Hand-over after the visit. The customer supplies robot accessories to system integrators, who build them into handling and machining cells. He wants a pneumatic robot tool changer: a master half on the robot's wrist and a tool half on every tool. The halves are ordered separately, so any master must take any tool half. About 1,200 sets a year. It is a premium product: a dropped tool costs his customers far more than the changer.

**Ratings**
- Payload 150 kg.
- Working moment 780 N m at 6 bar, in bending and about the axis, with every air line at up to 7 bar.
- Locks and unlocks on 4.5 to 7 bar.
- If the air fails, the tool stays on and sags no more than 0.5 mm.
- Picks up a tool when the robot stops 2.5 mm short or 1.5 mm to the side.
- Returns to the same place within ±0.02 mm.
- One million changes, indoors at 5 to 60 °C, in dust and coolant mist.

**Size**
- No more than 100 mm of height between robot and tool when coupled.
- Within a 210 mm circle.
- No more than 7 kg for both halves.

**Must fit**
- Robot and tool: ISO 9409-1-125-6-M10 on both sides (six M10 on 125 mm, 80 mm pilot, 10 mm dowel).
- Eight air lines through the joint, G3/8 threads in both halves, at least 8 mm clear bore.
- Air supply for the lock: two G1/8 threads.
- Separate "locked" and "unlocked" signals, 24 V PNP, on three-pin M8 plugs.
- His add-on modules on two opposite sides of both halves: four M4 on 49.4 × 17.8 mm, two 4 mm dowels.
- A place for a tool-presence switch, 8 mm wide, that some users add later.

Integrators service it at the bench with ordinary hand tools.

We have our own turning, milling and grinding, and the usual outside firms for castings, mouldings, sheet metal, springs, heat treatment, coatings and standard parts.

## Design

**What the lock must hold**

1. *Loads.* The tool weighs 150 × 9.81 = 1.47 kN, so 780 N m means a centre of gravity 0.53 m off. In bending, the halves tip about the edge of a flat side. With flats 158 mm apart and a 1 mm chamfer, that lever is 78 mm, which needs 780 / 0.078 = 10.0 kN. Eight air lines at 7 bar, counted over 20 mm seats, push the halves apart with 8 × 314 mm² × 0.7 = 1.76 kN. With the tool held out level, the clamp must give about 11.8 kN; when the tool hangs, its weight adds 1.47 kN.

2. *A wedge, not a direct pull.* A piston pulling directly at 6 bar would need 11,800 / 0.6 = 19,700 mm², a 158 mm bore. The robot's bolt holes leave 114 mm between them. So a smaller piston drives a cam, which pushes six balls outward under a hardened race in the tool half.

3. *Cylinder: 80 mm bore, 22.3 mm stroke.* Air gives 5,027 mm² × 0.6 = 3,016 N. Add 119 N of spring, take off about 80 N for seals, and 3.05 kN reaches the cam. On a 6.5° taper against a 45° ramp that is 3.05 / tan 6.5° = 26.8 kN without friction. With greased balls (friction 0.08) I estimate 14.1 kN, to be tested. A 63 mm bore would give about 8.8 kN. An 85 mm bore would leave 0.75 mm between the collar's static seal groove and its screw threads.

4. *Taper: 6.5°.* Friction of 0.08 is an angle of 4.6°, so at 6.5° the cam does not stick. A 4° taper would stick until air pulled it free, and would be 1.6 times as long for the same ball travel. An 8° taper would clamp with 12.4 kN, which leaves only 702 N m with the tool hanging, by the sum in the check below. A 12° taper would clamp with only about 9 kN.

**Keeping the tool when the air fails**

5. *A parallel band on the cam.* Below the taper, the cam has a 54.2 mm cylinder 2.7 mm long. Balls resting on it cannot push the cam back. They then sit at a radius of 34.6 mm, and with play in their bores the tool sags about 0.35 mm. A spring pushes toward lock with 95 N when out and 204 N when in.

6. *Spare travel.* A tool is clamped 4.9 mm before the piston's stop. That leaves 4.9 × tan 6.5° = 0.56 mm at the balls for wear and for mixing halves.

7. *Ball contacts.* Each 15 mm ball carries about 2.4 kN axially, or 3.3 kN on the ramp, which gives about 5.2 GPa. That is above the 4.2 GPa at which rolling bearings are rated. Cam and race are therefore 100Cr6 at 60 HRC, with 3 µm of chrome against coolant. Ball grooves would lower the pressure, but the piston is free to turn and would carry them out of line.

**Finding the tool and taking the twist**

8. *Two pins, one round and one oblong bushing.* The pins stand 141.4 mm apart. A round bushing fixes position. A slot 1.2 mm longer than wide stops rotation and absorbs spacing errors between halves. Two round bushings would bind once spacing differed by more than the play. The pin is 12.46 mm and the pressed bushing 12.48 mm, so the play is ±0.01 mm.

9. *Pin strength.* Twist puts 780 / 0.1414 = 5.5 kN on each pin. Half the tool's weight can add 0.74 kN, making 6.3 kN. At the end of the 8 mm land this bends the 11.86 mm relief with 6,250 × 7.5 / 164 mm³ = 286 MPa. A 16 mm pilot takes the bending into the body; an M10 thread at the shoulder would see about 880 MPa even with the load at mid-land.

10. *Catching a misplaced tool.* The pins are 29.7 mm long and the collar's nose 24.3 mm, so the pins enter first. A 10 mm tip and a 0.8 mm bushing chamfer catch (12.48 − 10) / 2 + 0.8 = 2.0 mm.

**Fitting it into 100 mm**

11. *Nested cylinder.* The piston's skirt passes over the collar's seal tower, and the spring sits inside the rod. The cover also serves as the robot pilot. The master is 58.1 mm high and the tool half 36.5 mm.

12. *Guiding.* The cam's ground land runs in the collar's 57 mm bore and takes the balls' side load there. A split acetal ring guides the piston. The rod stands 0.18 mm clear of its gland and touches only the seal.

13. *Materials.* Bodies, piston and cover are 7075 aluminium, hard anodised; steel would weigh 2.8 times as much. Collar, pins and bushings are hardened 420 stainless.

**Air and signals across the joint**

14. *Air lines.* Eight 9 mm passages lie on a 160 mm circle, outside the robot's bolts. The bodies are 195 mm across, so that a fitting screwed in 12 mm leaves 8 mm of the passage open; at 185 mm it would leave 3 mm. Flats 158 mm apart keep the ports clear of their edges. Moulded nitrile seals with a 10 mm bore stand 4.3 mm proud and seat in 90° cones.

15. *State switches.* Two bought pressure-tight inductive switches look at the piston 0.4 mm away. The lower is on from 2.6 to 5.8 mm of stroke, so a missed tool (stroke 0) reads "not locked". The upper is on from 21.6 mm; the balls are clear at 21 mm. The piston's seal runs between the two switch holes and never crosses them. The plugs end 17 mm inside the rim, and the robot's cables screw on there. There is no cable inside.

16. *Presence switch.* A channel 8 mm wide and 5.2 mm deep in the master's face waits for it, with a cable slot and a steel target opposite.

**Making, at 1,200 a year**

- Bodies: turned from bar, then milled. A casting would still need nearly every face machined, and pores would leak. The cylinder is honed after anodising.
- Piston and cover: turned, then milled. The rod is honed after anodising.
- Cam, race and collar: turned and drilled soft, hardened, then ground on their working faces, except the collar's ball bores. Only the race's bore is hardened, so its threads stay tough.
- Pins and bushings: turned, hardened, ground.
- Port seals: moulded. Spring: coiled and shot-peened.
- Bought: balls, O-rings, guide ring, screws, dowel, switches.

**Assembly and service**

1. Fit the collar's O-rings. Push the cam up into the collar, load the greased balls beneath it and let it down; it shuts them in.
2. Screw the collar into the master with twelve M5.
3. Fit the dowel, guide ring and O-ring to the piston. Insert it from the robot side, turned so that the dowel enters the cam, then the spring.
4. Draw the cover down with two 25 mm screws, then fit four short ones. The long screws hold for 21.6 mm and the spring is squeezed 19.5 mm, so on removal it is slack before the cover comes free.
5. Fasten the cam to the rod with three M5 from the mating side.
6. Fit switches, pins and port seals.
7. In the tool half, press in the bushings, bond the target, and screw in the race from behind.

The port seals pull out from the face. Pins unscrew with a 4 mm key, and four threads in the collar's flange jack it out.

**Check against the brief**

- Payload 150 kg: met on the estimated clamp, 14.1 kN against 1.47 + 1.76 kN.
- Bending 780 N m, tool held out level: met on paper. (14,100 − 1,760) × 0.078 = 963 N m, less 13 N m because the air lines lie off centre. That leaves 950 N m, with the pressure counted over the full seats.
- Bending with the tool hanging and its weight off to one side: not shown yet. The weight also pulls, leaving 950 − 1,470 × 0.078 = 835 N m before the faces start to part. With an 8° taper it would be (12,400 − 3,230) × 0.078 − 13 = 702 N m. The moment is only 7% over on a guessed friction, so the clamp must be tested, and so must release at 4.5 bar. If the clamp is under 13.4 kN, the cam needs a slimmer taper.
- Twist 780 N m: met on paper for a single load, 286 MPa at the pin's nose relief against a yield well over 1,000 MPa. The relief's 0.5 mm radius about doubles the stress, so fatigue must be worked out before release. At its edge the pilot presses the aluminium with 6,250 / (16 × 15.5) + 6 × 6,250 × 20.75 / (16 × 15.5²) = 228 MPa, below the alloy's yield, about 400 MPa in bar this thick.
- 4.5 to 7 bar: met on paper. Unlocking at 4.5 bar has 4,009 mm² × 0.45 = 1.8 kN, about 1.5 kN after spring and seals. At a friction of 0.08 the cam backs off the taper by itself, so that is enough. Locking has 5,027 mm² × 0.45 = 2.3 kN, plus the spring.
- Air failure: about 0.35 mm of sag, to be tested.
- Pick-up 2.5 mm short: to be tested; I estimate 2 kN of lift across 3 mm at 4.5 bar.
- Pick-up 1.5 mm aside: met, 2.0 mm.
- Repeatability ±0.02 mm: ±0.01 mm of nominal play, to be tested.
- Height: met, 58.1 + 36.5 = 94.6 mm. Circle: met, 195 mm without hose fittings. Mass: met, about 6.8 kg.
- Flanges, threads, plugs, module patterns and the place for a presence switch: met. Mixing halves and the "unlocked" signal: to be tested.
- "Locked" signal: to be tested. The balls meet the ramp at 4.9 + 0.2 / tan 6.5° = 6.7 mm and are clamped at 4.9 mm, and the piston's skirt brings the signal on midway, at 5.8 mm. Coming on before the balls meet the ramp, it could send the robot off with an unclamped tool; mixed halves have a narrower window. The 0.9 mm on either side is only 0.9 × tan 6.5° = 0.10 mm at the balls, so the tolerances of both halves must be added up, and tightened if they exceed it.
- Clear bore: met. The passage is 9 mm, and its inner side lies 75.5 mm from the axis. A fitting screwed in 12 mm ends at 97.5 − 2 − 12 = 83.5 mm and leaves 8 mm open.
- One million changes, temperature, dust and mist: to be tested.
- Bench service with hand tools: met for the wearing parts, except for the two bushings, which are a press fit. That need is missed so far: they take a screw-driven puller that also draws the new ones in, and it isn't in the model yet. The holes behind them are 15 mm, because at 13.5 mm the oblong bushing's 13.7 mm slot would leave it almost no edge to push on; whether it moves the press fit has to be tested.
- Premium price level: not costed.

Still open: the ball contacts bed in once, at about 5.2 GPa, or 5.2 × ∛(7 / 6) = 5.5 GPa at 7 bar, above the bearing rating. Their life over a million changes must be worked out; if it falls short, the balls must be larger.

Trade-offs I accept: the "locked" signal drops out after (4.9 − 2.6) / 4.9, about half, of the spare travel is worn away. The collar's ball bores are not corrected after hardening; the spare travel absorbs their shift in the clamp, but the signal's 0.10 mm must cover it too.

The model that follows leaves out the puller. It must be designed before the first sets go out, and the customer asked whether he takes a special tool for the bushings.

design.py (build123d, millimetres) builds the pieces and their assembly, and ends with product, the parts list, where each made piece names the folder of its shop programs. Its other words: bodies: what moves as one, the first standing still; joins: how the copies of a body hold; joints: a tree, each at 0 in the pose drawn; after: joints that move first; flexible: thin and springy; stops: copies that meet at the end of a range; followers: pushed along until they touch; springs: their two ends; order: each copy with the way it comes from, and how far; show: about six seconds of the product at work; stands: false if it is held, hung or bolted down; mounted: what a wall, door or bench holds; comes_out: pulls right out; hosted: borne by the machine named in part_of; part_of: the larger machine; yearly: how many are made in a year; spec: the ratings, loads, sizes and flows of such a product; turn: leaves its place by turning; aside: pushed off its place meanwhile; drives: what moves each axis; tools: tool points with their payload. Part 1 of 2:

FILE: design.py
"""Pneumatic robot tool changer with a ball lock, 150 kg class: master half and tool half.

Both halves have z = 0 in their mating face, flat A toward -y, and angles counted from +x."""
from functools import cache
from math import cos, hypot, radians, sin, sqrt, tan

from build123d import *


# ---- Outline of both halves
BODY_D = 195
ACROSS_FLATS = 158
MASTER_H = 58.1
TOOL_H = 36.5
FACE_CHAMFER = 1
SINK = 0.15  # race and bushings lie below the tool half's face, so that the bodies meet
EDGE = 0.5  # lead-ins and broken edges
MOUTH = 0.3  # chamfer at small holes
DEBURR = 0.25  # break of the edges where the G3/8 ports' spot faces cut the rim
LEAD = 1  # lead-in of pilots, press fits and threads
DRILL_POINT = 140
REAM_STOCK, CHIP_ROOM = 0.2, 1  # a reamed hole is drilled so much smaller and deeper
RIM_GROOVE_R, RIM_GROOVE_DEPTH, RIM_GROOVE_PITCH = 1, 0.6, 4.4
TEACH_ANGLES = (150, 210)  # notches by which the halves are lined up when the robot is taught
TEACH_D, TEACH_R = 3, 96.5
TEACH_L = 5

# ---- Threads: major diameter, pitch, tap drill
M3 = (3, 0.5, 2.5)
M4 = (4, 0.7, 3.3)
M5 = (5, 0.8, 4.2)
M5_FINE = (5, 0.5, 4.5)
M8 = (8, 1.25, 6.8)
M10 = (10, 1.5, 8.5)
G1_8 = (9.728, 0.907, 8.8)  # ISO 228
G3_8 = (16.662, 1.337, 15.25)  # ISO 228
PIPE_TAP_LEAD = 3  # pitches at the tap's tip that leave no full thread
CLEAR_M4, CLEAR_M5, CLEAR_M8, CLEAR_M10 = 4.5, 5.5, 9, 11

# ---- Robot face and tool face: ISO 9409-1-125-6-M10
MOUNT_R, MOUNT_ANGLE, MOUNT_COUNT = 62.5, 30, 6
MOUNT_CBORE_D = 18
MOUNT_CBORE_L = 11
MOUNT_NECK_W = 8  # opens each counterbore into the collar's recess
MOUNT_THREAD_L, MOUNT_DRILL_L = 16, 19  # in the tool half
PILOT_D, PILOT_H, PILOT_RECESS_L = 80, 5, 8  # the recess is as deep as a robot flange's
DOWEL_D, DOWEL_L, DOWEL_ANGLE = 10, 12, 180

# ---- Eight air passages
PASSAGE_R, PASSAGE_PITCH, PASSAGE_D = 80, 18.5, 9
FIVE_ANGLES = [180 + k * PASSAGE_PITCH for k in range(-2, 3)]
PASSAGE_ANGLES = [*FIVE_ANGLES, *(k * PASSAGE_PITCH for k in (-2.5, -1.5, 1.5))]
THREE_ANGLES = [-45, -30, 30]  # ports of the other three passages
PORT_ANGLES = [*FIVE_ANGLES, *THREE_ANGLES]
SPOT_D, SPOT_L, SPOT_CORNER = 23, 2, 1
PORT_THREAD_L = 12
PORT_DRILL_L = 23  # a fitting screwed in 12 leaves 8 of the passage open
SEAT_D = 20  # 90 degree cones in the tool half
SEAL_BORE = 10
SEAL_STEPS = [(18.6, 0), (18.6, 1), (16.2, 1.7), (16.2, 2.5), (11.4, 4.3)]  # diameter, height over the face
SEAL_POCKET_D, SEAL_POCKET_L, SEAL_GRIP, SEAL_LEAD_L = 13, 6, 0.8, 1.5
SEAL_BEAD_D, SEAL_BEAD_L = 15, 2  # snaps into an undercut at the pocket's floor

# ---- Module flats; flat B repeats flat A
MODULE_INNER_X, MODULE_OUTER_X = 24.7, 42.2
MODULE_INNER_ROWS = (4.3, 22.1)
MODULE_DOWEL_D, MODULE_DOWEL_ROW = 4, 13.2
MASTER_OUTER_ROWS = (19.6, 36.5, 48.7)
MASTER_DOWEL_D, MASTER_DOWEL_X, MASTER_DOWEL_ROW = 4.5, 41.4, 10
TOOL_OUTER_ROWS = (8.7, 25.5)
MODULE_THREAD_L, MODULE_DRILL_L = 6, 7.3

# ---- Guide pins and their bushings
PIN_R, PIN_ANGLE = 70.7, 54.5
PIN_BORE, PIN_PLAY = 12.5, 0.04  # the bushing closes by 0.02 when it is pressed in
PIN_L, PIN_LAND_L, PIN_TIP_D, PIN_TIP_ROUND = 29.7, 8, 10, 2.5
PIN_SHOULDER_D, PIN_SHOULDER_L, PIN_SHOULDER_PLAY = 21, 3, 0.25
UNDERCUT, BUSH_UNDERCUT_W = 0.3, 0.9  # grinding reliefs
PIN_NOSE_ROOT, PIN_PILOT_ROOT = 0.5, 1  # the pin's reliefs are round, against fatigue
PIN_SOCKET_AF = 4
PIN_SOCKET_L, PIN_SOCKET_DRILL_D, PIN_SOCKET_DRILL_L = 5, 4.1, 6.5
PIN_PILOT_D, PIN_PILOT_L, PIN_PILOT_PLAY, PIN_PILOT_MOUTH = 16, 18, 0.02, 0.8  # the pilot carries the pin's bending
PIN_NECK_D, PIN_NECK_L, PIN_NECK_CORNER, PIN_THREAD_L = 7.7, 3, 1, 12
PIN_HOLE_PILOT_L, PIN_HOLE_THREAD_L, PIN_HOLE_DRILL_L = 22.5, 40, 44
BUSH_SEAT_D, BUSH_L, BUSH_PRESS = 17, 14, 0.05
BUSH_LEAD = 0.8
BUSH_SLOT = 1.2  # the second bushing is oblong along the line of the pins
BUSH_DRAIN_D = 15  # leaves the puller an edge to push on
TICK_DEPTH = 0.2  # line by which the oblong bushing is turned into place

# ---- Ball lock
BALL_D, BALL_COUNT, BALL_ANGLE = 15, 6, 36.5
BALL_R, BALL_Z = 35.6, -12  # centre, fully out
BALL_BORE_D = 15.2
BALL_LIP_ANGLE, BALL_LIP_PLAY = 14, 0.05  # the mouth narrows to keep the ball, and the balls keep the cam
COLLAR_D, COLLAR_L, COLLAR_CHAMFER, COLLAR_BORE = 75.4, 24.3, 3, 57
COLLAR_ROOT = 0.5  # inside corners, against cracks in the quench
FLANGE_D = 106.5  # its rim centres the collar
FLANGE_T = 9
FLANGE_SCREW_R, FLANGE_SCREW_COUNT = 48.5, 12
FLANGE_CBORE_D, FLANGE_CBORE_L, FLANGE_NECK_W = 10, 5.3, 6
FLANGE_SCREW_L, FLANGE_THREAD_L, FLANGE_DRILL_L = 16, 14, 16.5
JACK_R, JACK_ANGLE, JACK_COUNT = 49, 15, 4
SPIGOT_D, SPIGOT_TOP = 81.5, 10.5  # inner wall of the static ring's groove
GLAND_D, GLAND_BORE, GLAND_BOTTOM, GLAND_TOP = 65, 36.3, 19.3, 25.3  # the gland only seals, and stands clear of the rod
RUNOUT_DEPTH, RUNOUT_W = 0.6, 2  # for the wheel that grinds the collar's bore
CAM_TIP_Z, CAM_TIP_D, CAM_RECESS_D, CAM_RECESS_L, CAM_RECESS_CORNER = -28.3, 48.4, 40.4, 6, 1
CAM_HOLE_D, CAM_WEB = 12, 3
CAM_SCREW_R, CAM_SCREW_COUNT = 13.2, 3
CAM_SCREW_L, CAM_THREAD_L, CAM_DRILL_L = 12, 10.5, 13
CAM_DOWEL_D, CAM_DOWEL_L, CAM_DOWEL_DEPTH, CAM_DOWEL_HOLE, CAM_DOWEL_ANGLE = 4, 10, 7.2, 4.2, -60  # clocks the cam on the rod
CAM_L, CAM_BAND_D, CAM_TAPER = 23.3, 54.2, 6.5
CAM_PLAY = 0.05  # of the guide land in the collar's bore
CAM_VENT_DEPTH, CAM_VENT_COUNT = 0.3, 3  # flats in the guide land
CAM_NOSE_L, CAM_LEAD_L = 4.4, 0.8
CAM_SEAT_CORNER = 0.8
TAKE_UP = 0.2  # the balls' play in their bores and the give of the contacts when clamped
RACE_D, RACE_T, RACE_BORE, RACE_CHAMFER, RACE_ROOM_D = 116, 14.5, 75.7, 2.1, 87.2
RACE_HOLE_R, RACE_SCREW_ANGLE, RACE_SCREW_COUNT = 51.5, 50, 6
RACE_DOWEL_HOLES = [(87.5, 8), (200, 10), (270, 8.5)]  # angle, diameter
RACE_SCREW_L, RACE_THREAD_L, RACE_CBORE_D, RACE_CBORE_L = 20, 12, 15, 12

# ---- Cylinder
BORE_D, ROD_D, STROKE = 80, 36, 22.3
SPARE_STROKE = 4.9  # left when a tool is clamped, for tolerance and wear
LOCKED_WINDOW, UNLOCKED_FROM = (2.6, 5.8), 21.6  # strokes at which the piston's edges pass the sensors' axes
FIT, ROD_PLAY, COVER_PLAY = 0.04, 0.06, 0.1  # play of the pilots, the rod and the cover
BORE_LEAD = (0.6, 1)  # radial, axial
BORE_TOP = 48.6  # relieved from here up, so that the piston's ring goes in clear of the cross holes
GALLERY_D, GALLERY_TOP = 82, 15.5  # leads the unlock air round the piston's skirt
PISTON_D, PISTON_TOP, CROWN_D, SKIRT_BORE, PISTON_ROOT = 79.6, 30.8, 72, 67, 1
GUIDE_T, GUIDE_GROOVE_W, GUIDE_PLAY, GUIDE_END_PLAY, GUIDE_GAP = 2.5, 4.15, 0.05, 0.15, 3  # the piston's split guide ring; its groove is wide and deep enough to free the lower sensor
ROD_HOLE_L, ROD_LEAD = 8, (0.6, 1.5)
SPRING_WIRE, SPRING_D, SPRING_COILS, SPRING_FREE = 2.6, 25, 8.5, 79.6  # shot-peened, for millions of strokes
SPRING_POCKET_D, SPRING_FOOT, SPRING_HEAD = 26, -1, 59.1
COVER_D, COVER_T, COVER_SINK, COVER_STOP_D = 104, 3.4, 0.1, 40
COVER_SCREW_R, COVER_SCREW_COUNT, COVER_CSK_D = 46.5, 6, 9
COVER_SCREW_L, COVER_THREAD_L, COVER_DRILL_L = 12, 10, 12
LONG_SCREW_L, LONG_THREAD_L, LONG_DRILL_L = 25, 23, 25  # two opposite cover screws hold until the spring is slack
AIR_ANGLE, AIR_SIDE, LOCK_Z, UNLOCK_Z = FIVE_ANGLES[-1] - 90, 7, 51.1, 13.5  # G1/8 ports in the rim beside flat B
AIR_SPOT_D, AIR_THREAD_L, AIR_DRILL_L, AIR_WAY_D = 15, 8, 30, 4.3
AIR_NECK_W = 10  # opens the lock port's spot face into the robot face, so that no feather edge is left

# ---- O-rings (bore, cord) and their grooves (depth, width)
PISTON_RING, PISTON_GROOVE = (75, 2.5), (2.2, 3.15)
ROD_RING, ROD_GROOVE = (36, 2), (1.72, 2.65)
COLLAR_RING, COLLAR_GROOVE = (82, 1.5), (1.15, 2)
COVER_RING, COVER_GROOVE = (83, 1.5), (1.15, 2)
SENSOR_RING, SENSOR_GLAND_D, SENSOR_GLAND_L = (5, 1), 7.5, 0.8

# ---- Sensor pocket: depths run out along POCKET_ANGLE, widths across it
POCKET_ANGLE, POCKET_FLOOR, POCKET_CORNER = -8.5, 12.3, 5.5
POCKET_LEFT, POCKET_RIGHT, BAY_RIGHT = -13.3, 14.5, 34.8
POCKET_BACK = 53.7
BAY_BACK = 70.6
STEP_LEFT, STEP_FLOOR, STEP_CHAMFER = -23.8, 41.1, 5
STEP_CORNER = 4.5
SENSOR_SIDE, SENSOR_HEIGHTS = -1.3, (18.5, 51.1)
SENSOR_NOSE_L, SENSOR_FLANGE_D, SENSOR_FLANGE_L, SENSOR_HEX_AF, SENSOR_HEX_L = 13.5, 10, 1, 8, 4
SENSOR_TIP_D, SENSOR_THREAD_L, SENSOR_TAP_L = 4.2, 10, 11.5
SENSOR_CASE_D, SENSOR_L = 6.5, 27
PLUG_D, PLUG_THREAD_L, PLUG_SLEEVE_L, PLUG_BORE, PLUG_PIN_D, PLUG_PIN_R = 8, 4, 3.5, 5.7, 1, 1.7  # M8, IEC 61076-2-104

# ---- Seat of the optional presence sensor, its cable slot and its target
CHANNEL_W, CHANNEL_L, CHANNEL_END, CHANNEL_FLARE, CHANNEL_RELIEF_D = 8, 5.2, 61.5, 73.5, 3
CABLE_SLOT_W, CABLE_SLOT_END = 3.2, 89.5
TARGET_R, TARGET_D = 66.6, 8
TARGET_L, TARGET_PLAY = 6, 0.06  # bonded with retaining compound

# ---- Hose notch in flat A, with a rising floor
NOTCH_LEFT, NOTCH_RIGHT, NOTCH_FLOOR, NOTCH_CORNER, NOTCH_SLOPE = 15.7, 38.6, 32, 6, 18
NOTCH_L = 25

# ---- Inside and underside of the tool half
BALL_ROOM_D, BALL_ROOM_L, BALL_ROOM_CORNER = 90, 21, 5
NOSE_ROOM_D, NOSE_ROOM_CORNER = 80, 1
NOSE_ROOM_L = 27
THROUGH_D = 63
LEDGE_HOLE_R, LEDGE_HOLE_COUNT = 35.7, 3  # M3
RELIEF_HALF_ANGLE, RELIEF_L = 20, 15.3
RELIEF_R, RELIEF_CORNER = 62, 9

# ---- Where the robot holds the master
APART, TILT = 108, 50
TILT_AXIS = (1, 1, 0)

# ---- Worked out
BODY_R, FLAT_Y = BODY_D / 2, ACROSS_FLATS / 2
COVER_SEAT = MASTER_H - COVER_SINK - COVER_T
PISTON_RING_Z = (sum(SENSOR_HEIGHTS) - STROKE) / 2  # the ring runs between the sensors' holes
PISTON_BOTTOM, GUIDE_BOTTOM = (SENSOR_HEIGHTS[0] - stroke for stroke in LOCKED_WINDOW[::-1])  # edges of the band that the lower sensor sees
RIM_TOP = SENSOR_HEIGHTS[1] - UNLOCKED_FROM  # the edge that the upper sensor sees
GUIDE_Z = GUIDE_BOTTOM + GUIDE_GROOVE_W / 2
ROD_RING_Z = (GLAND_BOTTOM + GLAND_TOP - LEAD) / 2
COLLAR_RING_Z = FLANGE_T + COLLAR_GROOVE[0] / 2
PORT_TAP_L = round(PORT_THREAD_L + PIPE_TAP_LEAD * G3_8[1])
AIR_TAP_L = round(AIR_THREAD_L + PIPE_TAP_LEAD * G1_8[1])
COVER_RING_R = sum(COVER_RING) / 2
CAM_D, CAM_TOP = COLLAR_BORE - CAM_PLAY, CAM_TIP_Z + CAM_L
CAM_LIFT = GLAND_BOTTOM - CAM_TOP - MOUTH  # without its piston the cam rises so far, and the balls go in under it
CAM_FLOOR = CAM_TIP_Z + CAM_RECESS_L
ROD_END = CAM_FLOOR + CAM_WEB
TAPER = tan(radians(CAM_TAPER))
BALL_TOUCH = (BALL_R - BALL_D / 2 * cos(radians(CAM_TAPER)), BALL_Z + BALL_D / 2 * sin(radians(CAM_TAPER)))
BALL_LIP_R = BALL_R + (BALL_D / 2 + BALL_LIP_PLAY) / sin(radians(BALL_LIP_ANGLE)) - BALL_BORE_D / 2 / tan(radians(BALL_LIP_ANGLE))
NOTCH_RISE = tan(radians(NOTCH_SLOPE))
BALL_TRAVEL = 6.88
BALL_SPARE = BALL_LIP_PLAY / sin(radians(BALL_LIP_ANGLE))  # on to the lip
MEETING_STROKE = SPARE_STROKE + TAKE_UP / TAPER  # where centred, unloaded balls meet the ramp with the faces closed
RAMP = BALL_R - MEETING_STROKE * TAPER + BALL_Z + SINK + BALL_D / sqrt(2)  # r + z all along the race's 45 degree ramp


def polar(r, angle):
    return r * cos(radians(angle)), r * sin(radians(angle))


def ring_of(r, count, start=0):
    return [polar(r, start + k * 360 / count) for k in range(count)]


def module_holes(outer_rows):
    """(x, distance from the mating face) of the M4 holes in one flat."""
    return [(s * x, row) for s in (-1, 1) for x, rows in ((MODULE_INNER_X, MODULE_INNER_ROWS), (MODULE_OUTER_X, outer_rows)) for row in rows]


def on_flats(holes, side):
    """Planes at those holes on both flats; side is 1 for the master and -1 for the tool half."""
    return [Plane((x, s * FLAT_Y, side * row), z_dir=(0, s, 0)) for s in (-1, 1) for x, row in holes]


def facing_out(r, angle, z, across=0):
    """A plane that looks outward at that angle; its x runs anticlockwise and its y up."""
    out, along = Vector(*polar(1, angle)), Vector(*polar(1, angle + 90))
    return Plane(out * r + along * across + Vector(0, 0, z), x_dir=along, z_dir=out)


def from_below(points, z=0):
    return [Plane((x, y, z), z_dir=(0, 0, -1)) for x, y in points]


def from_above(points, z=0):
    return [Plane.XY.offset(z).shift_origin((x, y, z)) for x, y in points]


def section(points, rounds=()):
    """Half section through the axis from (r, z) corners; rounds lists (corner, radius)."""
    with BuildSketch(Plane.XZ) as half:
        with BuildLine():
            Polyline(*points, close=True)
        make_face()
        for corner, radius in rounds:
            fillet(half.vertices().sort_by_distance((*corner, 0))[0], radius)
    return half.sketch


def hole(*steps, mouth=MOUTH, point=False):
    """A stepped hole down from z = 0: (diameter, depth) steps, a chamfered mouth and perhaps the drill's point."""
    r = steps[0][0] / 2
    corners, top = [(0, 0), (r + mouth, 0)] if mouth else [(0, 0)], -mouth
    for d, depth in steps:
        corners += [(d / 2, top), (d / 2, -depth)]
        top = -depth
    corners.append((0, top - point * steps[-1][0] / 2 / tan(radians(DRILL_POINT / 2))))
    with BuildPart() as cutter:
        revolve(section(corners), Axis.Z)
    return cutter.part


def tapped(thread, length, drilled, mouth=MOUTH):
    return hole((thread[0], length), (thread[2], drilled), mouth=mouth, point=True)


def dowel_hole(d, length):
    return hole((d, length), (d - REAM_STOCK, length + CHIP_ROOM), point=True)


def edge_break(outline, side):
    """What a chamfer mill takes off round a pocket of that outline; the pocket goes up (side 1) or down (-1) from z = 0."""
    with BuildPart() as cutter:
        with BuildSketch():
            add(outline)
            offset(amount=EDGE, kind=Kind.INTERSECTION)
        extrude(amount=side * 2 * EDGE, taper=45)
    return cutter.part


def cut(cutter, planes):
    with Locations(*planes):
        add(cutter, mode=Mode.SUBTRACT)


def rim_grooves(middle):
    with BuildPart() as cutter:
        with Locations(*[(0, 0, middle + k * RIM_GROOVE_PITCH) for k in (-1, 0, 1)]):
            Torus(BODY_R + RIM_GROOVE_R - RIM_GROOVE_DEPTH, RIM_GROOVE_R)
    return cutter.part


def on_rim(edges):
    """Those edges that lie in the round of the rim."""
    return edges.filter_by(lambda edge: all(abs(hypot((edge @ t).X, (edge @ t).Y) - BODY_R) < 0.01 for t in (0, 0.5, 1)))


def make_blank(height, side, inside, rounds=()):
    """What both bodies share: the turned ring, two flats, the ports and the teaching notches."""
    rim = [(BODY_R - FACE_CHAMFER, 0), (BODY_R, FACE_CHAMFER), (BODY_R, height - EDGE), (BODY_R - EDGE, height)]
    middle = side * height / 2
    with BuildPart() as blank:
        revolve(section([(r, side * z) for r, z in inside[::-1] + rim], [((r, side * z), size) for (r, z), size in rounds]), Axis.Z)
        # Module flats, chamfered like the rim
        with BuildSketch(Plane.YZ):
            with BuildLine():
                Polyline(*[(r - BODY_R + FLAT_Y, side * z) for r, z in rim], (BODY_D, side * height), (BODY_D, 0), close=True)
            make_face()
            mirror(about=Plane.YZ)
        extrude(amount=BODY_D, both=True, mode=Mode.SUBTRACT)
        # G3/8 ports under spot faces, whose edges are broken
        with BuildPart(mode=Mode.PRIVATE) as spot:
            Cylinder(SPOT_D / 2, 2 * SPOT_L, align=(Align.CENTER, Align.CENTER, Align.MIN))
            fillet(spot.edges().sort_by(Axis.Z)[0], SPOT_CORNER)
        ports = [facing_out(BODY_R - SPOT_L, a, middle) for a in PORT_ANGLES]
        cut(spot.part, ports)
        chamfer(on_rim(blank.edges().filter_by(GeomType.BSPLINE)), DEBURR)
        cut(tapped(G3_8, PORT_TAP_L, PORT_DRILL_L), ports)
        # Teaching notches
        with BuildSketch():
            for a in TEACH_ANGLES:
                with Locations(polar(TEACH_R + TEACH_D / 2, a)):
                    SlotCenterToCenter(TEACH_D, TEACH_D, rotation=a)
        extrude(amount=side * TEACH_L, mode=Mode.SUBTRACT)
        # Dowel holes of the add-on modules
        cut(dowel_hole(MODULE_DOWEL_D, MODULE_THREAD_L), on_flats([(s * MODULE_INNER_X, MODULE_DOWEL_ROW) for s in (-1, 1)], side))
    return blank.part


PASSAGES = [polar(PASSAGE_R, a) for a in PASSAGE_ANGLES]
PINS = ring_of(PIN_R, 2, PIN_ANGLE)
MOUNTS = ring_of(MOUNT_R, MOUNT_COUNT, MOUNT_ANGLE)
FLANGE_SCREWS = ring_of(FLANGE_SCREW_R, FLANGE_SCREW_COUNT, BALL_ANGLE)
COVER_SCREWS = ring_of(COVER_SCREW_R, COVER_SCREW_COUNT, MOUNT_ANGLE)
LONG_SCREWS = COVER_SCREWS[1::COVER_SCREW_COUNT // 2]
SHORT_SCREWS = [point for point in COVER_SCREWS if point not in LONG_SCREWS]
CAM_SCREWS = ring_of(CAM_SCREW_R, CAM_SCREW_COUNT)
CAM_DOWEL = polar(CAM_SCREW_R, CAM_DOWEL_ANGLE)
RACE_SCREWS = ring_of(RACE_HOLE_R, RACE_SCREW_COUNT, RACE_SCREW_ANGLE)
AIR_PORTS = [facing_out(BODY_R - SPOT_L, AIR_ANGLE, z, AIR_SIDE) for z in (LOCK_Z, UNLOCK_Z)]
SENSOR_SEATS = [facing_out(POCKET_BACK, POCKET_ANGLE, z, SENSOR_SIDE) for z in SENSOR_HEIGHTS]
POCKET_OUTLINE = [
    (BODY_D, BAY_RIGHT), (BAY_BACK, BAY_RIGHT), (BAY_BACK, POCKET_RIGHT), (POCKET_BACK, POCKET_RIGHT),
    (POCKET_BACK, POCKET_LEFT), (BAY_BACK, POCKET_LEFT), (BAY_BACK, STEP_LEFT), (BODY_D, STEP_LEFT),
]

# Inside of the master body from the mating face up: collar recess, step for the static ring, air gallery, cylinder, cover recess
MASTER_INSIDE = [
    (FLANGE_D / 2 + EDGE, 0), (FLANGE_D / 2, EDGE), (FLANGE_D / 2, FLANGE_T),
    (SPIGOT_D / 2 + COLLAR_GROOVE[1], FLANGE_T), (SPIGOT_D / 2 + COLLAR_GROOVE[1], FLANGE_T + COLLAR_GROOVE[0]),
    (GALLERY_D / 2, FLANGE_T + COLLAR_GROOVE[0]), (GALLERY_D / 2, GALLERY_TOP), (BORE_D / 2, GALLERY_TOP + LEAD),
    (BORE_D / 2, BORE_TOP), (BORE_D / 2 + BORE_LEAD[0], BORE_TOP + BORE_LEAD[1]), (BORE_D / 2 + BORE_LEAD[0], COVER_SEAT),
    (COVER_D / 2, COVER_SEAT), (COVER_D / 2, MASTER_H - MOUTH), (COVER_D / 2 + MOUTH, MASTER_H),
]
# Inside of the tool body from the mating face down: race seat, room for balls and nose, bore, pilot recess
TOOL_INSIDE = [
    (RACE_D / 2 + EDGE, 0), (RACE_D / 2, EDGE), (RACE_D / 2, RACE_T + SINK),
    (BALL_ROOM_D / 2, RACE_T + SINK), (BALL_ROOM_D / 2, BALL_ROOM_L - BALL_ROOM_CORNER),
    (NOSE_ROOM_D / 2, BALL_ROOM_L), (NOSE_ROOM_D / 2, NOSE_ROOM_L),
    (THROUGH_D / 2 + MOUTH, NOSE_ROOM_L), (THROUGH_D / 2, NOSE_ROOM_L + MOUTH),
    (THROUGH_D / 2, TOOL_H - PILOT_RECESS_L - MOUTH), (THROUGH_D / 2 + MOUTH, TOOL_H - PILOT_RECESS_L),
    (PILOT_D / 2, TOOL_H - PILOT_RECESS_L), (PILOT_D / 2, TOOL_H - EDGE), (PILOT_D / 2 + EDGE, TOOL_H),
]


@cache
def make_master_body():
    with BuildPart() as body:
        add(make_blank(MASTER_H, 1, MASTER_INSIDE))
        # Air passages with the pockets of their seals
        cut(hole((SEAL_POCKET_D, SEAL_POCKET_L - SEAL_BEAD_L), (SEAL_BEAD_D, SEAL_POCKET_L), (PASSAGE_D, MASTER_H / 2), point=True), from_below(PASSAGES))
        # Mounting holes, and the dowel hole of the robot face
        cut(hole((MOUNT_CBORE_D, MOUNT_CBORE_L), (CLEAR_M10, MASTER_H), mouth=0), from_below(MOUNTS))
        with BuildSketch():
            with PolarLocations(MOUNT_R - MOUNT_CBORE_D / 2, MOUNT_COUNT, MOUNT_ANGLE):
                Rectangle(MOUNT_NECK_W, MOUNT_NECK_W)
        extrude(amount=FLANGE_T, mode=Mode.SUBTRACT)
        cut(dowel_hole(DOWEL_D, DOWEL_L), from_above([polar(MOUNT_R, DOWEL_ANGLE)], MASTER_H))
        # Pin seats, and the threads of collar and cover
        cut(hole((PIN_SHOULDER_D + PIN_SHOULDER_PLAY, PIN_SHOULDER_L), (PIN_PILOT_D, PIN_HOLE_PILOT_L), (M10[0], PIN_HOLE_THREAD_L), (M10[2], PIN_HOLE_DRILL_L), mouth=EDGE, point=True), from_below(PINS))
        cut(hole((PIN_PILOT_D, 1), mouth=PIN_PILOT_MOUTH), from_below(PINS, PIN_SHOULDER_L))
        cut(tapped(M5, FLANGE_THREAD_L, FLANGE_DRILL_L), from_below(FLANGE_SCREWS, FLANGE_T))
        cut(tapped(M4, COVER_THREAD_L, COVER_DRILL_L), from_above(SHORT_SCREWS, COVER_SEAT))
        cut(tapped(M4, LONG_THREAD_L, LONG_DRILL_L), from_above(LONG_SCREWS, COVER_SEAT))
        # Module fixings
        cut(tapped(M4, MODULE_THREAD_L, MODULE_DRILL_L), on_flats(module_holes(MASTER_OUTER_ROWS), 1))
        cut(dowel_hole(MASTER_DOWEL_D, MODULE_THREAD_L), on_flats([(s * MASTER_DOWEL_X, MASTER_DOWEL_ROW) for s in (-1, 1)], 1))
        # Lock and unlock ports, drilled on into the cylinder
        cut(hole((AIR_SPOT_D, SPOT_L), mouth=0), [port.offset(SPOT_L) for port in AIR_PORTS])
        with Locations(AIR_PORTS[0]):
            Box(AIR_NECK_W, AIR_SPOT_D, SPOT_L, align=(Align.CENTER, Align.MIN, Align.MIN), mode=Mode.SUBTRACT)
        cut(tapped(G1_8, AIR_TAP_L, AIR_DRILL_L), AIR_PORTS)
        cut(hole((AIR_WAY_D, BODY_R - BORE_D / 3), mouth=0), AIR_PORTS)
        # Sensor pocket: its deep part, then the bay and the step beside it, chamfered all round the rim
        before = body.edges()
        for back, right in ((POCKET_BACK, POCKET_RIGHT), (BAY_BACK, BAY_RIGHT)):
            with BuildSketch(facing_out(back, POCKET_ANGLE, POCKET_FLOOR, POCKET_LEFT)) as pocket:
                Rectangle(right - POCKET_LEFT, MASTER_H, align=(Align.MIN, Align.MIN))
                fillet(pocket.vertices().group_by(Axis.Y)[0], POCKET_CORNER)
            extrude(amount=BODY_R, mode=Mode.SUBTRACT)
        with BuildSketch(Plane(Pos(0, 0, STEP_FLOOR) * Rot(0, 0, POCKET_ANGLE))) as step:
            with Locations((BAY_BACK, STEP_LEFT)):
                Rectangle(BODY_R, -STEP_LEFT, align=(Align.MIN, Align.MIN))
            fillet(step.vertices().sort_by_distance((BAY_BACK, STEP_LEFT, 0))[0], STEP_CORNER)
        extrude(amount=MASTER_H, mode=Mode.SUBTRACT)
        with BuildSketch(facing_out(BAY_BACK, POCKET_ANGLE, STEP_FLOOR, POCKET_LEFT)):
            Polygon((-STEP_CHAMFER, 0), (0, -STEP_CHAMFER), (0, 0), align=None)
        extrude(amount=BODY_R, mode=Mode.SUBTRACT)
        chamfer(on_rim(body.edges() - before).filter_by(lambda e: POCKET_FLOOR - 1 < e.center().Z < MASTER_H - 1), EDGE)
        with BuildSketch(Plane(Pos(0, 0, POCKET_FLOOR + POCKET_CORNER + LEAD) * Rot(0, 0, POCKET_ANGLE))):
            with Locations((BAY_BACK, POCKET_RIGHT)):
                RegularPolygon(EDGE, 4)
        extrude(amount=MASTER_H, mode=Mode.SUBTRACT)
        add(rim_grooves(MASTER_H / 2), mode=Mode.SUBTRACT)
        cut(hole((SENSOR_GLAND_D, SENSOR_GLAND_L), (M5_FINE[0], SENSOR_TAP_L), (M5_FINE[2], POCKET_BACK - BORE_D / 3), mouth=0), SENSOR_SEATS)
        # Channel of the presence sensor, with corner reliefs and its cable slot
        half = CHANNEL_W / 2
        with BuildSketch() as channel:
            Polygon((CHANNEL_END, -half), (BODY_D, -half), (BODY_D, half + BODY_D - CHANNEL_FLARE), (CHANNEL_FLARE, half), (CHANNEL_END, half), align=None)
            with Locations((CHANNEL_END + CHANNEL_RELIEF_D / 2, 0)):
                SlotCenterToCenter(CHANNEL_W, CHANNEL_RELIEF_D, rotation=90)
        extrude(amount=CHANNEL_L, mode=Mode.SUBTRACT)
        cut(edge_break(channel.sketch, 1), [Plane.XY])
        with Locations((CABLE_SLOT_END, 0, 0)):
            Box(BODY_R, CABLE_SLOT_W, POCKET_FLOOR + 1, align=(Align.MIN, Align.CENTER, Align.MIN), mode=Mode.SUBTRACT)
        # Hose notch
        with BuildPart(mode=Mode.SUBTRACT) as notch:
            with BuildSketch(Plane.YZ.offset(NOTCH_LEFT)):
                floor = [(s * NOTCH_L - FLAT_Y, NOTCH_FLOOR + s * NOTCH_L * NOTCH_RISE) for s in (-1, 1)]
                Polygon(*floor, *((y, 2 * MASTER_H) for y, _ in floor[::-1]), align=None)
            extrude(amount=NOTCH_RIGHT - NOTCH_LEFT)
            fillet(notch.edges().filter_by(lambda e: e.center().Y > -FLAT_Y - 1 and e.center().Z < 2 * MASTER_H - 1), NOTCH_CORNER)
        # Chamfers round pocket and notch in the robot face, and round the notch in flat A
        with BuildSketch(mode=Mode.PRIVATE) as pocket_mouth:
            Polygon(*POCKET_OUTLINE, align=None)
            fillet(pocket_mouth.vertices().sort_by_distance((BAY_BACK, STEP_LEFT, 0))[0], STEP_CORNER)
        cut(edge_break(pocket_mouth.sketch, -1), [Pos(0, 0, MASTER_H) * Rot(0, 0, POCKET_ANGLE)])
        with BuildSketch(mode=Mode.PRIVATE) as notch_mouth:
            RectangleRounded(NOTCH_RIGHT - NOTCH_LEFT, 2 * NOTCH_L, NOTCH_CORNER)
        cut(edge_break(notch_mouth.sketch, -1), [Pos((NOTCH_LEFT + NOTCH_RIGHT) / 2, -FLAT_Y, MASTER_H)])
        cut(edge_break(notch_mouth.sketch, -1), [facing_out(FLAT_Y, -90, NOTCH_FLOOR + NOTCH_L, (NOTCH_LEFT + NOTCH_RIGHT) / 2)])
    return body.part


def relief_outline():
    """The sector that is taken out of the tool half's underside."""
    with BuildSketch() as sector:
        Polygon((0, 0), polar(BODY_D, -RELIEF_HALF_ANGLE), polar(BODY_D, RELIEF_HALF_ANGLE), align=None)
        Circle(RELIEF_R, mode=Mode.SUBTRACT)
        fillet(sector.vertices().filter_by(lambda v: v.X < RELIEF_R and abs(v.Y) > 1), RELIEF_CORNER)
    return sector.sketch


def tick(start, end):
    """A 90 degree engraved line along x in the plane z = 0."""
    with BuildPart() as line:
        with BuildSketch(Plane.YZ.offset(start)):
            Polygon((-TICK_DEPTH, 0), (0, -TICK_DEPTH), (TICK_DEPTH, 0), align=None)
        extrude(amount=end - start)
    return line.part


@cache
def make_tool_body():
    with BuildPart() as body:
        add(make_blank(TOOL_H, -1, TOOL_INSIDE, [((NOSE_ROOM_D / 2, NOSE_ROOM_L), NOSE_ROOM_CORNER)]))
        with Locations((0, 0, BALL_ROOM_CORNER - BALL_ROOM_L)):
            Torus(BALL_ROOM_D / 2 - BALL_ROOM_CORNER, BALL_ROOM_CORNER, mode=Mode.SUBTRACT)
        # Air passages under their conical seats
        cut(hole((PASSAGE_D, TOOL_H / 2), mouth=(SEAT_D - PASSAGE_D) / 2, point=True), from_above(PASSAGES))
        # Seats of the bushings and of the target
        cut(hole((PIN_SHOULDER_D + PIN_SHOULDER_PLAY, PIN_SHOULDER_L + SINK), (BUSH_SEAT_D, BUSH_L + CHIP_ROOM), (BUSH_DRAIN_D, TOOL_H), mouth=EDGE), from_above(PINS))
        cut(hole((BUSH_SEAT_D, 1)), from_above(PINS, -PIN_SHOULDER_L - SINK))
        cut(hole((TARGET_D, TARGET_L), mouth=EDGE), from_above([(TARGET_R, 0)]))
        cut(tick(PIN_R, BODY_R), [Rot(0, 0, PIN_ANGLE)])
        # Race screws from behind, and the ways to the race's dowel holes
        cut(hole((RACE_CBORE_D, RACE_CBORE_L), (CLEAR_M8, TOOL_H - RACE_T)), from_below(RACE_SCREWS, -TOOL_H))
        for angle, d in RACE_DOWEL_HOLES:
            cut(hole((d, TOOL_H - RACE_T)), from_below([polar(RACE_HOLE_R, angle)], -TOOL_H))
        # Tool face
        cut(tapped(M10, MOUNT_THREAD_L, MOUNT_DRILL_L), from_below(MOUNTS, -TOOL_H))
        cut(dowel_hole(DOWEL_D, DOWEL_L), from_below([polar(MOUNT_R, DOWEL_ANGLE)], -TOOL_H))
        cut(hole((M3[0], TOOL_H - NOSE_ROOM_L), mouth=0), from_above(ring_of(LEDGE_HOLE_R, LEDGE_HOLE_COUNT, MOUNT_ANGLE), -NOSE_ROOM_L))
        # Relief, with its upright edges chamfered, and the rim grooves
        extrude(Pos(0, 0, -TOOL_H) * relief_outline(), RELIEF_L, dir=(0, 0, 1), mode=Mode.SUBTRACT)
        chamfer(on_rim(body.edges(Select.LAST)).filter_by(Axis.Z).filter_by(lambda e: e.length > RELIEF_L / 2 and e.center().Z < RELIEF_L - TOOL_H), EDGE)
        add(rim_grooves(-TOOL_H / 2), mode=Mode.SUBTRACT)
        # Module fixings
        cut(tapped(M4, MODULE_THREAD_L, MODULE_DRILL_L), on_flats(module_holes(TOOL_OUTER_ROWS), -1))
    return body.part


def groove(r, depth, z, width):
    """Corners of a groove in a face of radius r, going up; a negative depth goes inward."""
    return [(r, z - width / 2), (r + depth, z - width / 2), (r + depth, z + width / 2), (r, z + width / 2)]


@cache
def make_collar():
    """Carries the balls, guides the cam and closes the cylinder from below. Its first ball lies on +x."""
    rim, spigot, gland = (FLANGE_D - FIT) / 2, SPIGOT_D / 2, GLAND_BORE / 2
    runout = groove(COLLAR_BORE / 2, RUNOUT_DEPTH, GLAND_BOTTOM - RUNOUT_W / 2, RUNOUT_W)[:3]
    rod_groove = groove(gland, ROD_D / 2 + ROD_GROOVE[0] - gland, ROD_RING_Z, ROD_GROOVE[1])
    roots = [(COLLAR_D / 2, 0), (GLAND_D / 2, SPIGOT_TOP), *runout[1:], *rod_groove[1:3]]
    outside = [
        (COLLAR_D / 2 - COLLAR_CHAMFER, -COLLAR_L), (COLLAR_D / 2, COLLAR_CHAMFER - COLLAR_L), (COLLAR_D / 2, 0),
        (rim - MOUTH, 0), (rim, MOUTH), (rim, FLANGE_T - EDGE), (rim - EDGE, FLANGE_T),
        (spigot, FLANGE_T), (spigot, SPIGOT_TOP - MOUTH), (spigot - MOUTH, SPIGOT_TOP),
        (GLAND_D / 2, SPIGOT_TOP), (GLAND_D / 2, GLAND_TOP - EDGE), (GLAND_D / 2 - EDGE, GLAND_TOP),
    ]
    inside = [
        (COLLAR_BORE / 2 + MOUTH, -COLLAR_L), (COLLAR_BORE / 2, MOUTH - COLLAR_L), *runout,
        (gland + MOUTH, GLAND_BOTTOM), (gland, GLAND_BOTTOM + MOUTH), *rod_groove,
        (gland, GLAND_TOP - LEAD), (gland + LEAD, GLAND_TOP),
    ]
    with BuildPart() as collar:
        revolve(section(outside + inside[::-1], [(corner, COLLAR_ROOT) for corner in roots]), Axis.Z)
        # Ball bores, narrowing toward the mouth
        lip = COLLAR_D / 2 + 1 - BALL_LIP_R
        with BuildPart(mode=Mode.PRIVATE) as bore:
            revolve(section([(0, -BALL_D), (BALL_BORE_D / 2, -BALL_D), (BALL_BORE_D / 2, 0), (BALL_BORE_D / 2 - lip * tan(radians(BALL_LIP_ANGLE)), lip), (0, lip)]), Axis.Z)
        cut(bore.part, [facing_out(BALL_LIP_R, k * 360 / BALL_COUNT, BALL_Z) for k in range(BALL_COUNT)])
        # Screw holes, their counterbores open to the rim, and jacking threads
        up = (Align.CENTER, Align.CENTER, Align.MIN)
        with BuildPart(mode=Mode.PRIVATE) as counterbore:
            Cylinder(FLANGE_CBORE_D / 2, FLANGE_CBORE_L, align=up)
            fillet(counterbore.edges().sort_by(Axis.Z)[-1], COLLAR_ROOT)
        with BuildPart(mode=Mode.PRIVATE) as neck:
            Box(FLANGE_CBORE_D, FLANGE_NECK_W, FLANGE_CBORE_L, align=(Align.MIN, Align.CENTER, Align.MIN))
            fillet(neck.edges().filter_by(Axis.X).group_by(Axis.Z)[-1], COLLAR_ROOT)
        with PolarLocations(FLANGE_SCREW_R, FLANGE_SCREW_COUNT):
            add([counterbore.part, neck.part], mode=Mode.SUBTRACT)
        cut(hole((FLANGE_CBORE_D, LEAD), (CLEAR_M5, FLANGE_T)), from_below(ring_of(FLANGE_SCREW_R, FLANGE_SCREW_COUNT)))
        cut(hole((M5[0], FLANGE_T)), from_below(ring_of(JACK_R, JACK_COUNT, JACK_ANGLE)))
    return collar.part


# The cam's working face from its tip up: rounded nose, lead-in, safety band, locking taper, guide land
CAM_FACE = [
    (CAM_TIP_D / 2, CAM_TIP_Z),
    (CAM_BAND_D / 2 - CAM_LEAD_L * TAPER, CAM_TIP_Z + CAM_NOSE_L),
    (CAM_BAND_D / 2, CAM_TIP_Z + CAM_NOSE_L + CAM_LEAD_L),
    *((d / 2, BALL_TOUCH[1] + (d / 2 - BALL_TOUCH[0]) / TAPER) for d in (CAM_BAND_D, CAM_D)),
    (CAM_D / 2, CAM_TOP - EDGE),
]
CAM_NOSE = TangentArc(CAM_FACE[1], CAM_FACE[0], tangent=(-TAPER, -1))


@cache
def make_cam():
    with BuildPart() as cam:
        with BuildSketch(Plane.XZ) as half:
            with BuildLine():
                add(CAM_NOSE)
                Polyline(
                    *CAM_FACE[1:], (CAM_D / 2 - EDGE, CAM_TOP), (ROD_D / 2 + EDGE, CAM_TOP), (ROD_D / 2, CAM_TOP - EDGE), (ROD_D / 2, ROD_END),
                    (CAM_HOLE_D / 2, ROD_END), (CAM_HOLE_D / 2, CAM_FLOOR), (CAM_RECESS_D / 2, CAM_FLOOR),
                    (CAM_RECESS_D / 2, CAM_TIP_Z + MOUTH), (CAM_RECESS_D / 2 + MOUTH, CAM_TIP_Z), CAM_FACE[0],
                )
            make_face()
            fillet(half.vertices().sort_by_distance((CAM_RECESS_D / 2, CAM_FLOOR, 0))[0], CAM_RECESS_CORNER)
            fillet(half.vertices().sort_by_distance((ROD_D / 2, ROD_END, 0))[0], CAM_SEAT_CORNER)
        revolve(axis=Axis.Z)
        cut(hole((CLEAR_M5, CAM_WEB), mouth=0), from_below(CAM_SCREWS, CAM_FLOOR))
        cut(hole((CAM_DOWEL_HOLE, CAM_WEB)), from_above([CAM_DOWEL], ROD_END))
        # Flats by which the room above the cam breathes
        with BuildSketch(Plane.XY.offset(CAM_TOP)):
            with PolarLocations(CAM_D / 2 - CAM_VENT_DEPTH, CAM_VENT_COUNT, CAM_DOWEL_ANGLE):
                Rectangle(LEAD, CAM_D / 2, align=(Align.MIN, Align.CENTER))
        extrude(amount=-CAM_L, mode=Mode.SUBTRACT)
    return cam.part


# The piston's rim going up, without its grooves. It touches nothing: the guide ring carries it
PISTON_RIM = [
    (PISTON_D / 2 - MOUTH, PISTON_BOTTOM), (PISTON_D / 2, PISTON_BOTTOM + MOUTH), (PISTON_D / 2, RIM_TOP - MOUTH), (PISTON_D / 2 - MOUTH, RIM_TOP),
    (CROWN_D / 2, RIM_TOP), (CROWN_D / 2, PISTON_TOP - MOUTH), (CROWN_D / 2 - MOUTH, PISTON_TOP),
]


@cache
def make_piston():
    """Its skirt passes over the collar's gland, and is the band that the lower sensor sees."""
    rod, skirt, gap = (ROD_D - ROD_PLAY) / 2, SKIRT_BORE / 2, (BORE_D - PISTON_D) / 2
    guide = groove(PISTON_D / 2, gap - GUIDE_T, GUIDE_Z, GUIDE_GROOVE_W)
    ring = groove(PISTON_D / 2, gap - PISTON_GROOVE[0], PISTON_RING_Z, PISTON_GROOVE[1])
    with BuildPart() as piston:
        revolve(section([
            (0, ROD_END), (rod - ROD_LEAD[0], ROD_END), (rod, ROD_END + ROD_LEAD[1]), (rod, GLAND_TOP),
            (skirt, GLAND_TOP), (skirt, PISTON_BOTTOM + MOUTH), (skirt + MOUTH, PISTON_BOTTOM),
            *PISTON_RIM[:2], *guide, *ring, *PISTON_RIM[2:], (0, PISTON_TOP),
        ], [((r, GLAND_TOP), PISTON_ROOT) for r in (rod, skirt)]), Axis.Z)
        cut(hole((SPRING_POCKET_D, PISTON_TOP - SPRING_FOOT), mouth=EDGE), from_above([(0, 0)], PISTON_TOP))
        cut(hole((CAM_HOLE_D, ROD_HOLE_L), point=True), from_below([(0, 0)], ROD_END))
        cut(tapped(M5, CAM_THREAD_L, CAM_DRILL_L), from_below(CAM_SCREWS, ROD_END))
        cut(dowel_hole(CAM_DOWEL_D, CAM_DOWEL_DEPTH), from_below([CAM_DOWEL], ROD_END))
    return piston.part


@cache
def make_cover():
    """Closes the cylinder, seats the spring, stops the piston and is the pilot of the robot face."""
    rim, pilot, stop, top = (COVER_D - COVER_PLAY) / 2, (PILOT_D - FIT) / 2, PISTON_TOP + STROKE, MASTER_H + PILOT_H
    with BuildPart() as cover:
        revolve(section([
            (0, stop), (COVER_STOP_D / 2, stop), (COVER_STOP_D / 2, COVER_SEAT), (rim - EDGE, COVER_SEAT), (rim, COVER_SEAT + EDGE),
            (rim, COVER_SEAT + COVER_T), (pilot, COVER_SEAT + COVER_T), (pilot, top - LEAD), (pilot - LEAD, top), (0, top),
        ]), Axis.Z)
        cut(hole((SPRING_POCKET_D, SPRING_HEAD - stop), mouth=EDGE), from_below([(0, 0)], stop))
        with BuildSketch(Plane.XY.offset(COVER_SEAT)):
            Circle(COVER_RING_R + COVER_GROOVE[1] / 2)
            Circle(COVER_RING_R - COVER_GROOVE[1] / 2, mode=Mode.SUBTRACT)
        extrude(amount=COVER_GROOVE[0], mode=Mode.SUBTRACT)
        cut(hole((CLEAR_M4, COVER_T), mouth=(COVER_CSK_D - CLEAR_M4) / 2), from_above(COVER_SCREWS, COVER_SEAT + COVER_T))
    return cover.part

@cache
def make_spring():
    """The room that the coils take, fitted."""
    with BuildPart() as spring:
        with BuildSketch():
            Circle(SPRING_D / 2)
            Circle(SPRING_D / 2 - SPRING_WIRE, mode=Mode.SUBTRACT)
        extrude(amount=SPRING_HEAD - SPRING_FOOT)
    return spring.part


PIN_NECK = PIN_SHOULDER_L + PIN_PILOT_L
PIN_END = PIN_NECK + PIN_NECK_L + PIN_THREAD_L
PIN_LAND, PIN_PILOT = (PIN_BORE - PIN_PLAY) / 2, (PIN_PILOT_D - PIN_PILOT_PLAY) / 2
PIN_ROOTS = [(PIN_LAND, 0, -1, PIN_NOSE_ROOT), (PIN_PILOT, PIN_SHOULDER_L, 1, PIN_PILOT_ROOT)]  # shank radius, shoulder face, side, root radius


@cache
def make_guide_pin():
    shoulder = PIN_SHOULDER_D / 2
    nose_root, pilot_root = ([(r, z + side * root), (r - UNDERCUT + root, z + side * root), (r - UNDERCUT + root, z)] for r, z, side, root in PIN_ROOTS)
    with BuildPart() as pin:
        revolve(section([
            (0, -PIN_L), (PIN_TIP_D / 2, -PIN_L), (PIN_LAND, -PIN_LAND_L), *nose_root,
            (shoulder - MOUTH, 0), (shoulder, MOUTH), (shoulder, PIN_SHOULDER_L - MOUTH), (shoulder - MOUTH, PIN_SHOULDER_L),
            *pilot_root[::-1], (PIN_PILOT, PIN_NECK - EDGE), (PIN_PILOT - EDGE, PIN_NECK),
            (PIN_NECK_D / 2, PIN_NECK), (PIN_NECK_D / 2, PIN_NECK + PIN_NECK_L), (M10[0] / 2, PIN_NECK + PIN_NECK_L),
            (M10[0] / 2, PIN_END - LEAD), (M10[0] / 2 - LEAD, PIN_END), (0, PIN_END),
        ], [((PIN_TIP_D / 2, -PIN_L), PIN_TIP_ROUND), *(((PIN_NECK_D / 2, PIN_NECK + z), PIN_NECK_CORNER) for z in (0, PIN_NECK_L))]), Axis.Z)
        # Round reliefs on both sides of the shoulder
        for r, z, side, root in PIN_ROOTS:
            with Locations((0, 0, z + side * root)):
                Torus(r - UNDERCUT + root, root, mode=Mode.SUBTRACT)
        cut(hole((PIN_SOCKET_DRILL_D, PIN_SOCKET_DRILL_L), mouth=0, point=True), from_below([(0, 0)], -PIN_L))
        with BuildSketch(Plane.XY.offset(-PIN_L)):
            RegularPolygon(PIN_SOCKET_AF / 2, 6, major_radius=False)
        extrude(amount=PIN_SOCKET_L, mode=Mode.SUBTRACT)
    return pin.part


def bushing_blank():
    seat, flange = (BUSH_SEAT_D + BUSH_PRESS) / 2, PIN_SHOULDER_D / 2
    return section([
        (0, -BUSH_L), (seat - MOUTH, -BUSH_L), (seat, LEAD - BUSH_L), *groove(seat, -UNDERCUT, -PIN_SHOULDER_L - BUSH_UNDERCUT_W / 2, BUSH_UNDERCUT_W)[:3],
        (flange - MOUTH, -PIN_SHOULDER_L), (flange, MOUTH - PIN_SHOULDER_L), (flange, -MOUTH), (flange - MOUTH, 0), (0, 0),
    ])


@cache
def make_round_bushing():
    with BuildPart() as bushing:
        revolve(bushing_blank(), Axis.Z)
        cut(hole((PIN_BORE, BUSH_L), mouth=BUSH_LEAD), [Plane.XY])
    return bushing.part


@cache
def make_oblong_bushing():
    with BuildPart() as bushing:
        revolve(bushing_blank(), Axis.Z)
        with BuildSketch():
            SlotCenterToCenter(BUSH_SLOT, PIN_BORE)
        extrude(amount=-BUSH_L, mode=Mode.SUBTRACT)
        chamfer(bushing.faces().sort_by(Axis.Z)[-1].inner_wires()[0].edges(), BUSH_LEAD)
        add(tick(0, PIN_SHOULDER_D), mode=Mode.SUBTRACT)
    return bushing.part


@cache
def make_race():
    lip, room, rim = RACE_BORE / 2, RACE_ROOM_D / 2, (RACE_D - FIT) / 2
    with BuildPart() as race:
        revolve(section([
            (lip + RACE_CHAMFER, 0), (lip, -RACE_CHAMFER), (lip, RAMP - lip), (room, RAMP - room), (room, MOUTH - RACE_T), (room + MOUTH, -RACE_T),
            (rim - LEAD, -RACE_T), (rim, LEAD - RACE_T), (rim, -MOUTH), (rim - MOUTH, 0),
        ]), Axis.Z)
        cut(hole((M8[0], RACE_THREAD_L), (M8[2], RACE_T)), from_below(RACE_SCREWS, -RACE_T))
        cut(hole((M8[2], LEAD)), from_above(RACE_SCREWS))
        for angle, d in RACE_DOWEL_HOLES:
            cut(hole((d, RACE_T)), from_below([polar(RACE_HOLE_R, angle)], -RACE_T))
            cut(hole((d, LEAD)), from_above([polar(RACE_HOLE_R, angle)]))
    return race.part


@cache
def make_target():
    with BuildPart() as target:
        Cylinder((TARGET_D - TARGET_PLAY) / 2, TARGET_L, align=(Align.CENTER, Align.CENTER, Align.MAX))
        chamfer(target.edges().filter_by(GeomType.CIRCLE), EDGE)
    return target.part


@cache
def make_port_seal():
    shank, bead = (SEAL_POCKET_D + SEAL_GRIP) / 2, SEAL_BEAD_D / 2
    with BuildPart() as seal:
        revolve(section([
            (SEAL_BORE / 2, SEAL_POCKET_L), (shank - LEAD, SEAL_POCKET_L), (bead, SEAL_POCKET_L - SEAL_LEAD_L),
            (bead, SEAL_POCKET_L - SEAL_BEAD_L), (shank, SEAL_POCKET_L - SEAL_BEAD_L), (shank, 0),
            *((d / 2, -h) for d, h in SEAL_STEPS), (SEAL_BORE / 2, -SEAL_STEPS[-1][1]),
        ]), Axis.Z)
    return seal.part


# ---- Bought parts

@cache
def make_sensor():
    """Pressure-tight inductive switch that screws in to its flange at z = 0, with its M8 plug on top. A deep socket passes over the plug."""
    up = (Align.CENTER, Align.CENTER, Align.MIN)
    thread = SENSOR_L - PLUG_SLEEVE_L - PLUG_THREAD_L
    with BuildPart() as sensor:
        for d, length in ((SENSOR_TIP_D, SENSOR_NOSE_L), (M5_FINE[0], SENSOR_THREAD_L)):
            Cylinder(d / 2, length, align=(Align.CENTER, Align.CENTER, Align.MAX))
        Cylinder(SENSOR_FLANGE_D / 2, SENSOR_FLANGE_L, align=up)
        with BuildSketch(Plane.XY.offset(SENSOR_FLANGE_L)):
            RegularPolygon(SENSOR_HEX_AF / 2, 6, major_radius=False)
        extrude(amount=SENSOR_HEX_L)
        Cylinder(SENSOR_CASE_D / 2, SENSOR_L, align=up)
        crests = [(PLUG_D / 2 - 0.5 * (k % 2 == 0), thread + k / 2) for k in range(2 * PLUG_THREAD_L + 1)]
        revolve(section([(0, thread), *crests, (0, thread + PLUG_THREAD_L)]), Axis.Z)
        with Locations((0, 0, thread + 2)):
            Cylinder(PLUG_BORE / 2, SENSOR_L, align=up, mode=Mode.SUBTRACT)
            with Locations(*[polar(PLUG_PIN_R, a) for a in (0, 90, 270)]):
                Cylinder(PLUG_PIN_D / 2, SENSOR_L - thread - 2.5, align=up)
    return sensor.part


@cache
def make_cap_screw(d, length):
    """ISO 4762."""
    head, key = {5: (8.5, 4), 8: (13, 6)}[d]
    with BuildPart() as screw:
        revolve(section([(0, -length), (d / 2 - 0.6, -length), (d / 2, 0.6 - length), (d / 2, 0), (head / 2, 0), (head / 2, 0.9 * d), (head / 2 - 0.08 * d, d), (0, d)]), Axis.Z)
        with BuildSketch(Plane.XY.offset(d)):
            RegularPolygon(key / 2, 6, major_radius=False)
        extrude(amount=-0.55 * d, mode=Mode.SUBTRACT)
    return screw.part


@cache
def make_cover_screw(length):
    """ISO 10642 M4."""
    r, head, key = M4[0] / 2, 2.24 * M4[0] / 2, 2.5
    with BuildPart() as screw:
        revolve(section([(0, -length), (r - 0.4, -length), (r, 0.4 - length), (r, r - head), (head, 0), (0, 0)]), Axis.Z)
        with BuildSketch():
            RegularPolygon(key / 2, 6, major_radius=False)
        extrude(amount=-1.76, mode=Mode.SUBTRACT)
    return screw.part


@cache
def make_dowel():
    """ISO 2338."""
    with BuildPart() as dowel:
        Cylinder(CAM_DOWEL_D / 2, CAM_DOWEL_L, align=(Align.CENTER, Align.CENTER, Align.MIN))
        chamfer(dowel.edges().filter_by(GeomType.CIRCLE), CAM_DOWEL_D / 10)
    return dowel.part


@cache
def make_guide_ring():
    """Split, so that it springs over the skirt and lets the air pass."""
    with BuildPart() as ring:
        with BuildSketch():
            Circle((BORE_D - GUIDE_PLAY) / 2)
            Circle(BORE_D / 2 - GUIDE_T, mode=Mode.SUBTRACT)
            Rectangle(GUIDE_GAP, BORE_D, align=(Align.CENTER, Align.MIN), mode=Mode.SUBTRACT)
        extrude(amount=(GUIDE_GROOVE_W - GUIDE_END_PLAY) / 2, both=True)
    return ring.part


@cache
def make_o_ring(bore, cord):
    with BuildPart() as ring:
        Torus((bore + cord) / 2, cord / 2)
    return ring.part


@cache
def make_ball():
    with BuildPart() as ball:
        Sphere(BALL_D / 2)
    return ball.part


# ---- Assembly: the tool half lies in its rack, the robot holds the master above it
TOOL, SUNK = Pos(0, 0, TOOL_H), Pos(0, 0, TOOL_H - SINK)
MASTER = Location((0, 0, TOOL_H + APART), TILT_AXIS, -TILT)
BALL_ANGLES = [BALL_ANGLE + k * 360 / BALL_COUNT for k in range(BALL_COUNT)]
HEAD_DOWN = Rot(180, 0, 0)


def at(x, y, z):
    """A point of the master, in the product's frame."""
    return list((MASTER * Pos(x, y, z)).position)


def way(x, y, z):
    return list(Vector(at(x, y, z)) - MASTER.position)
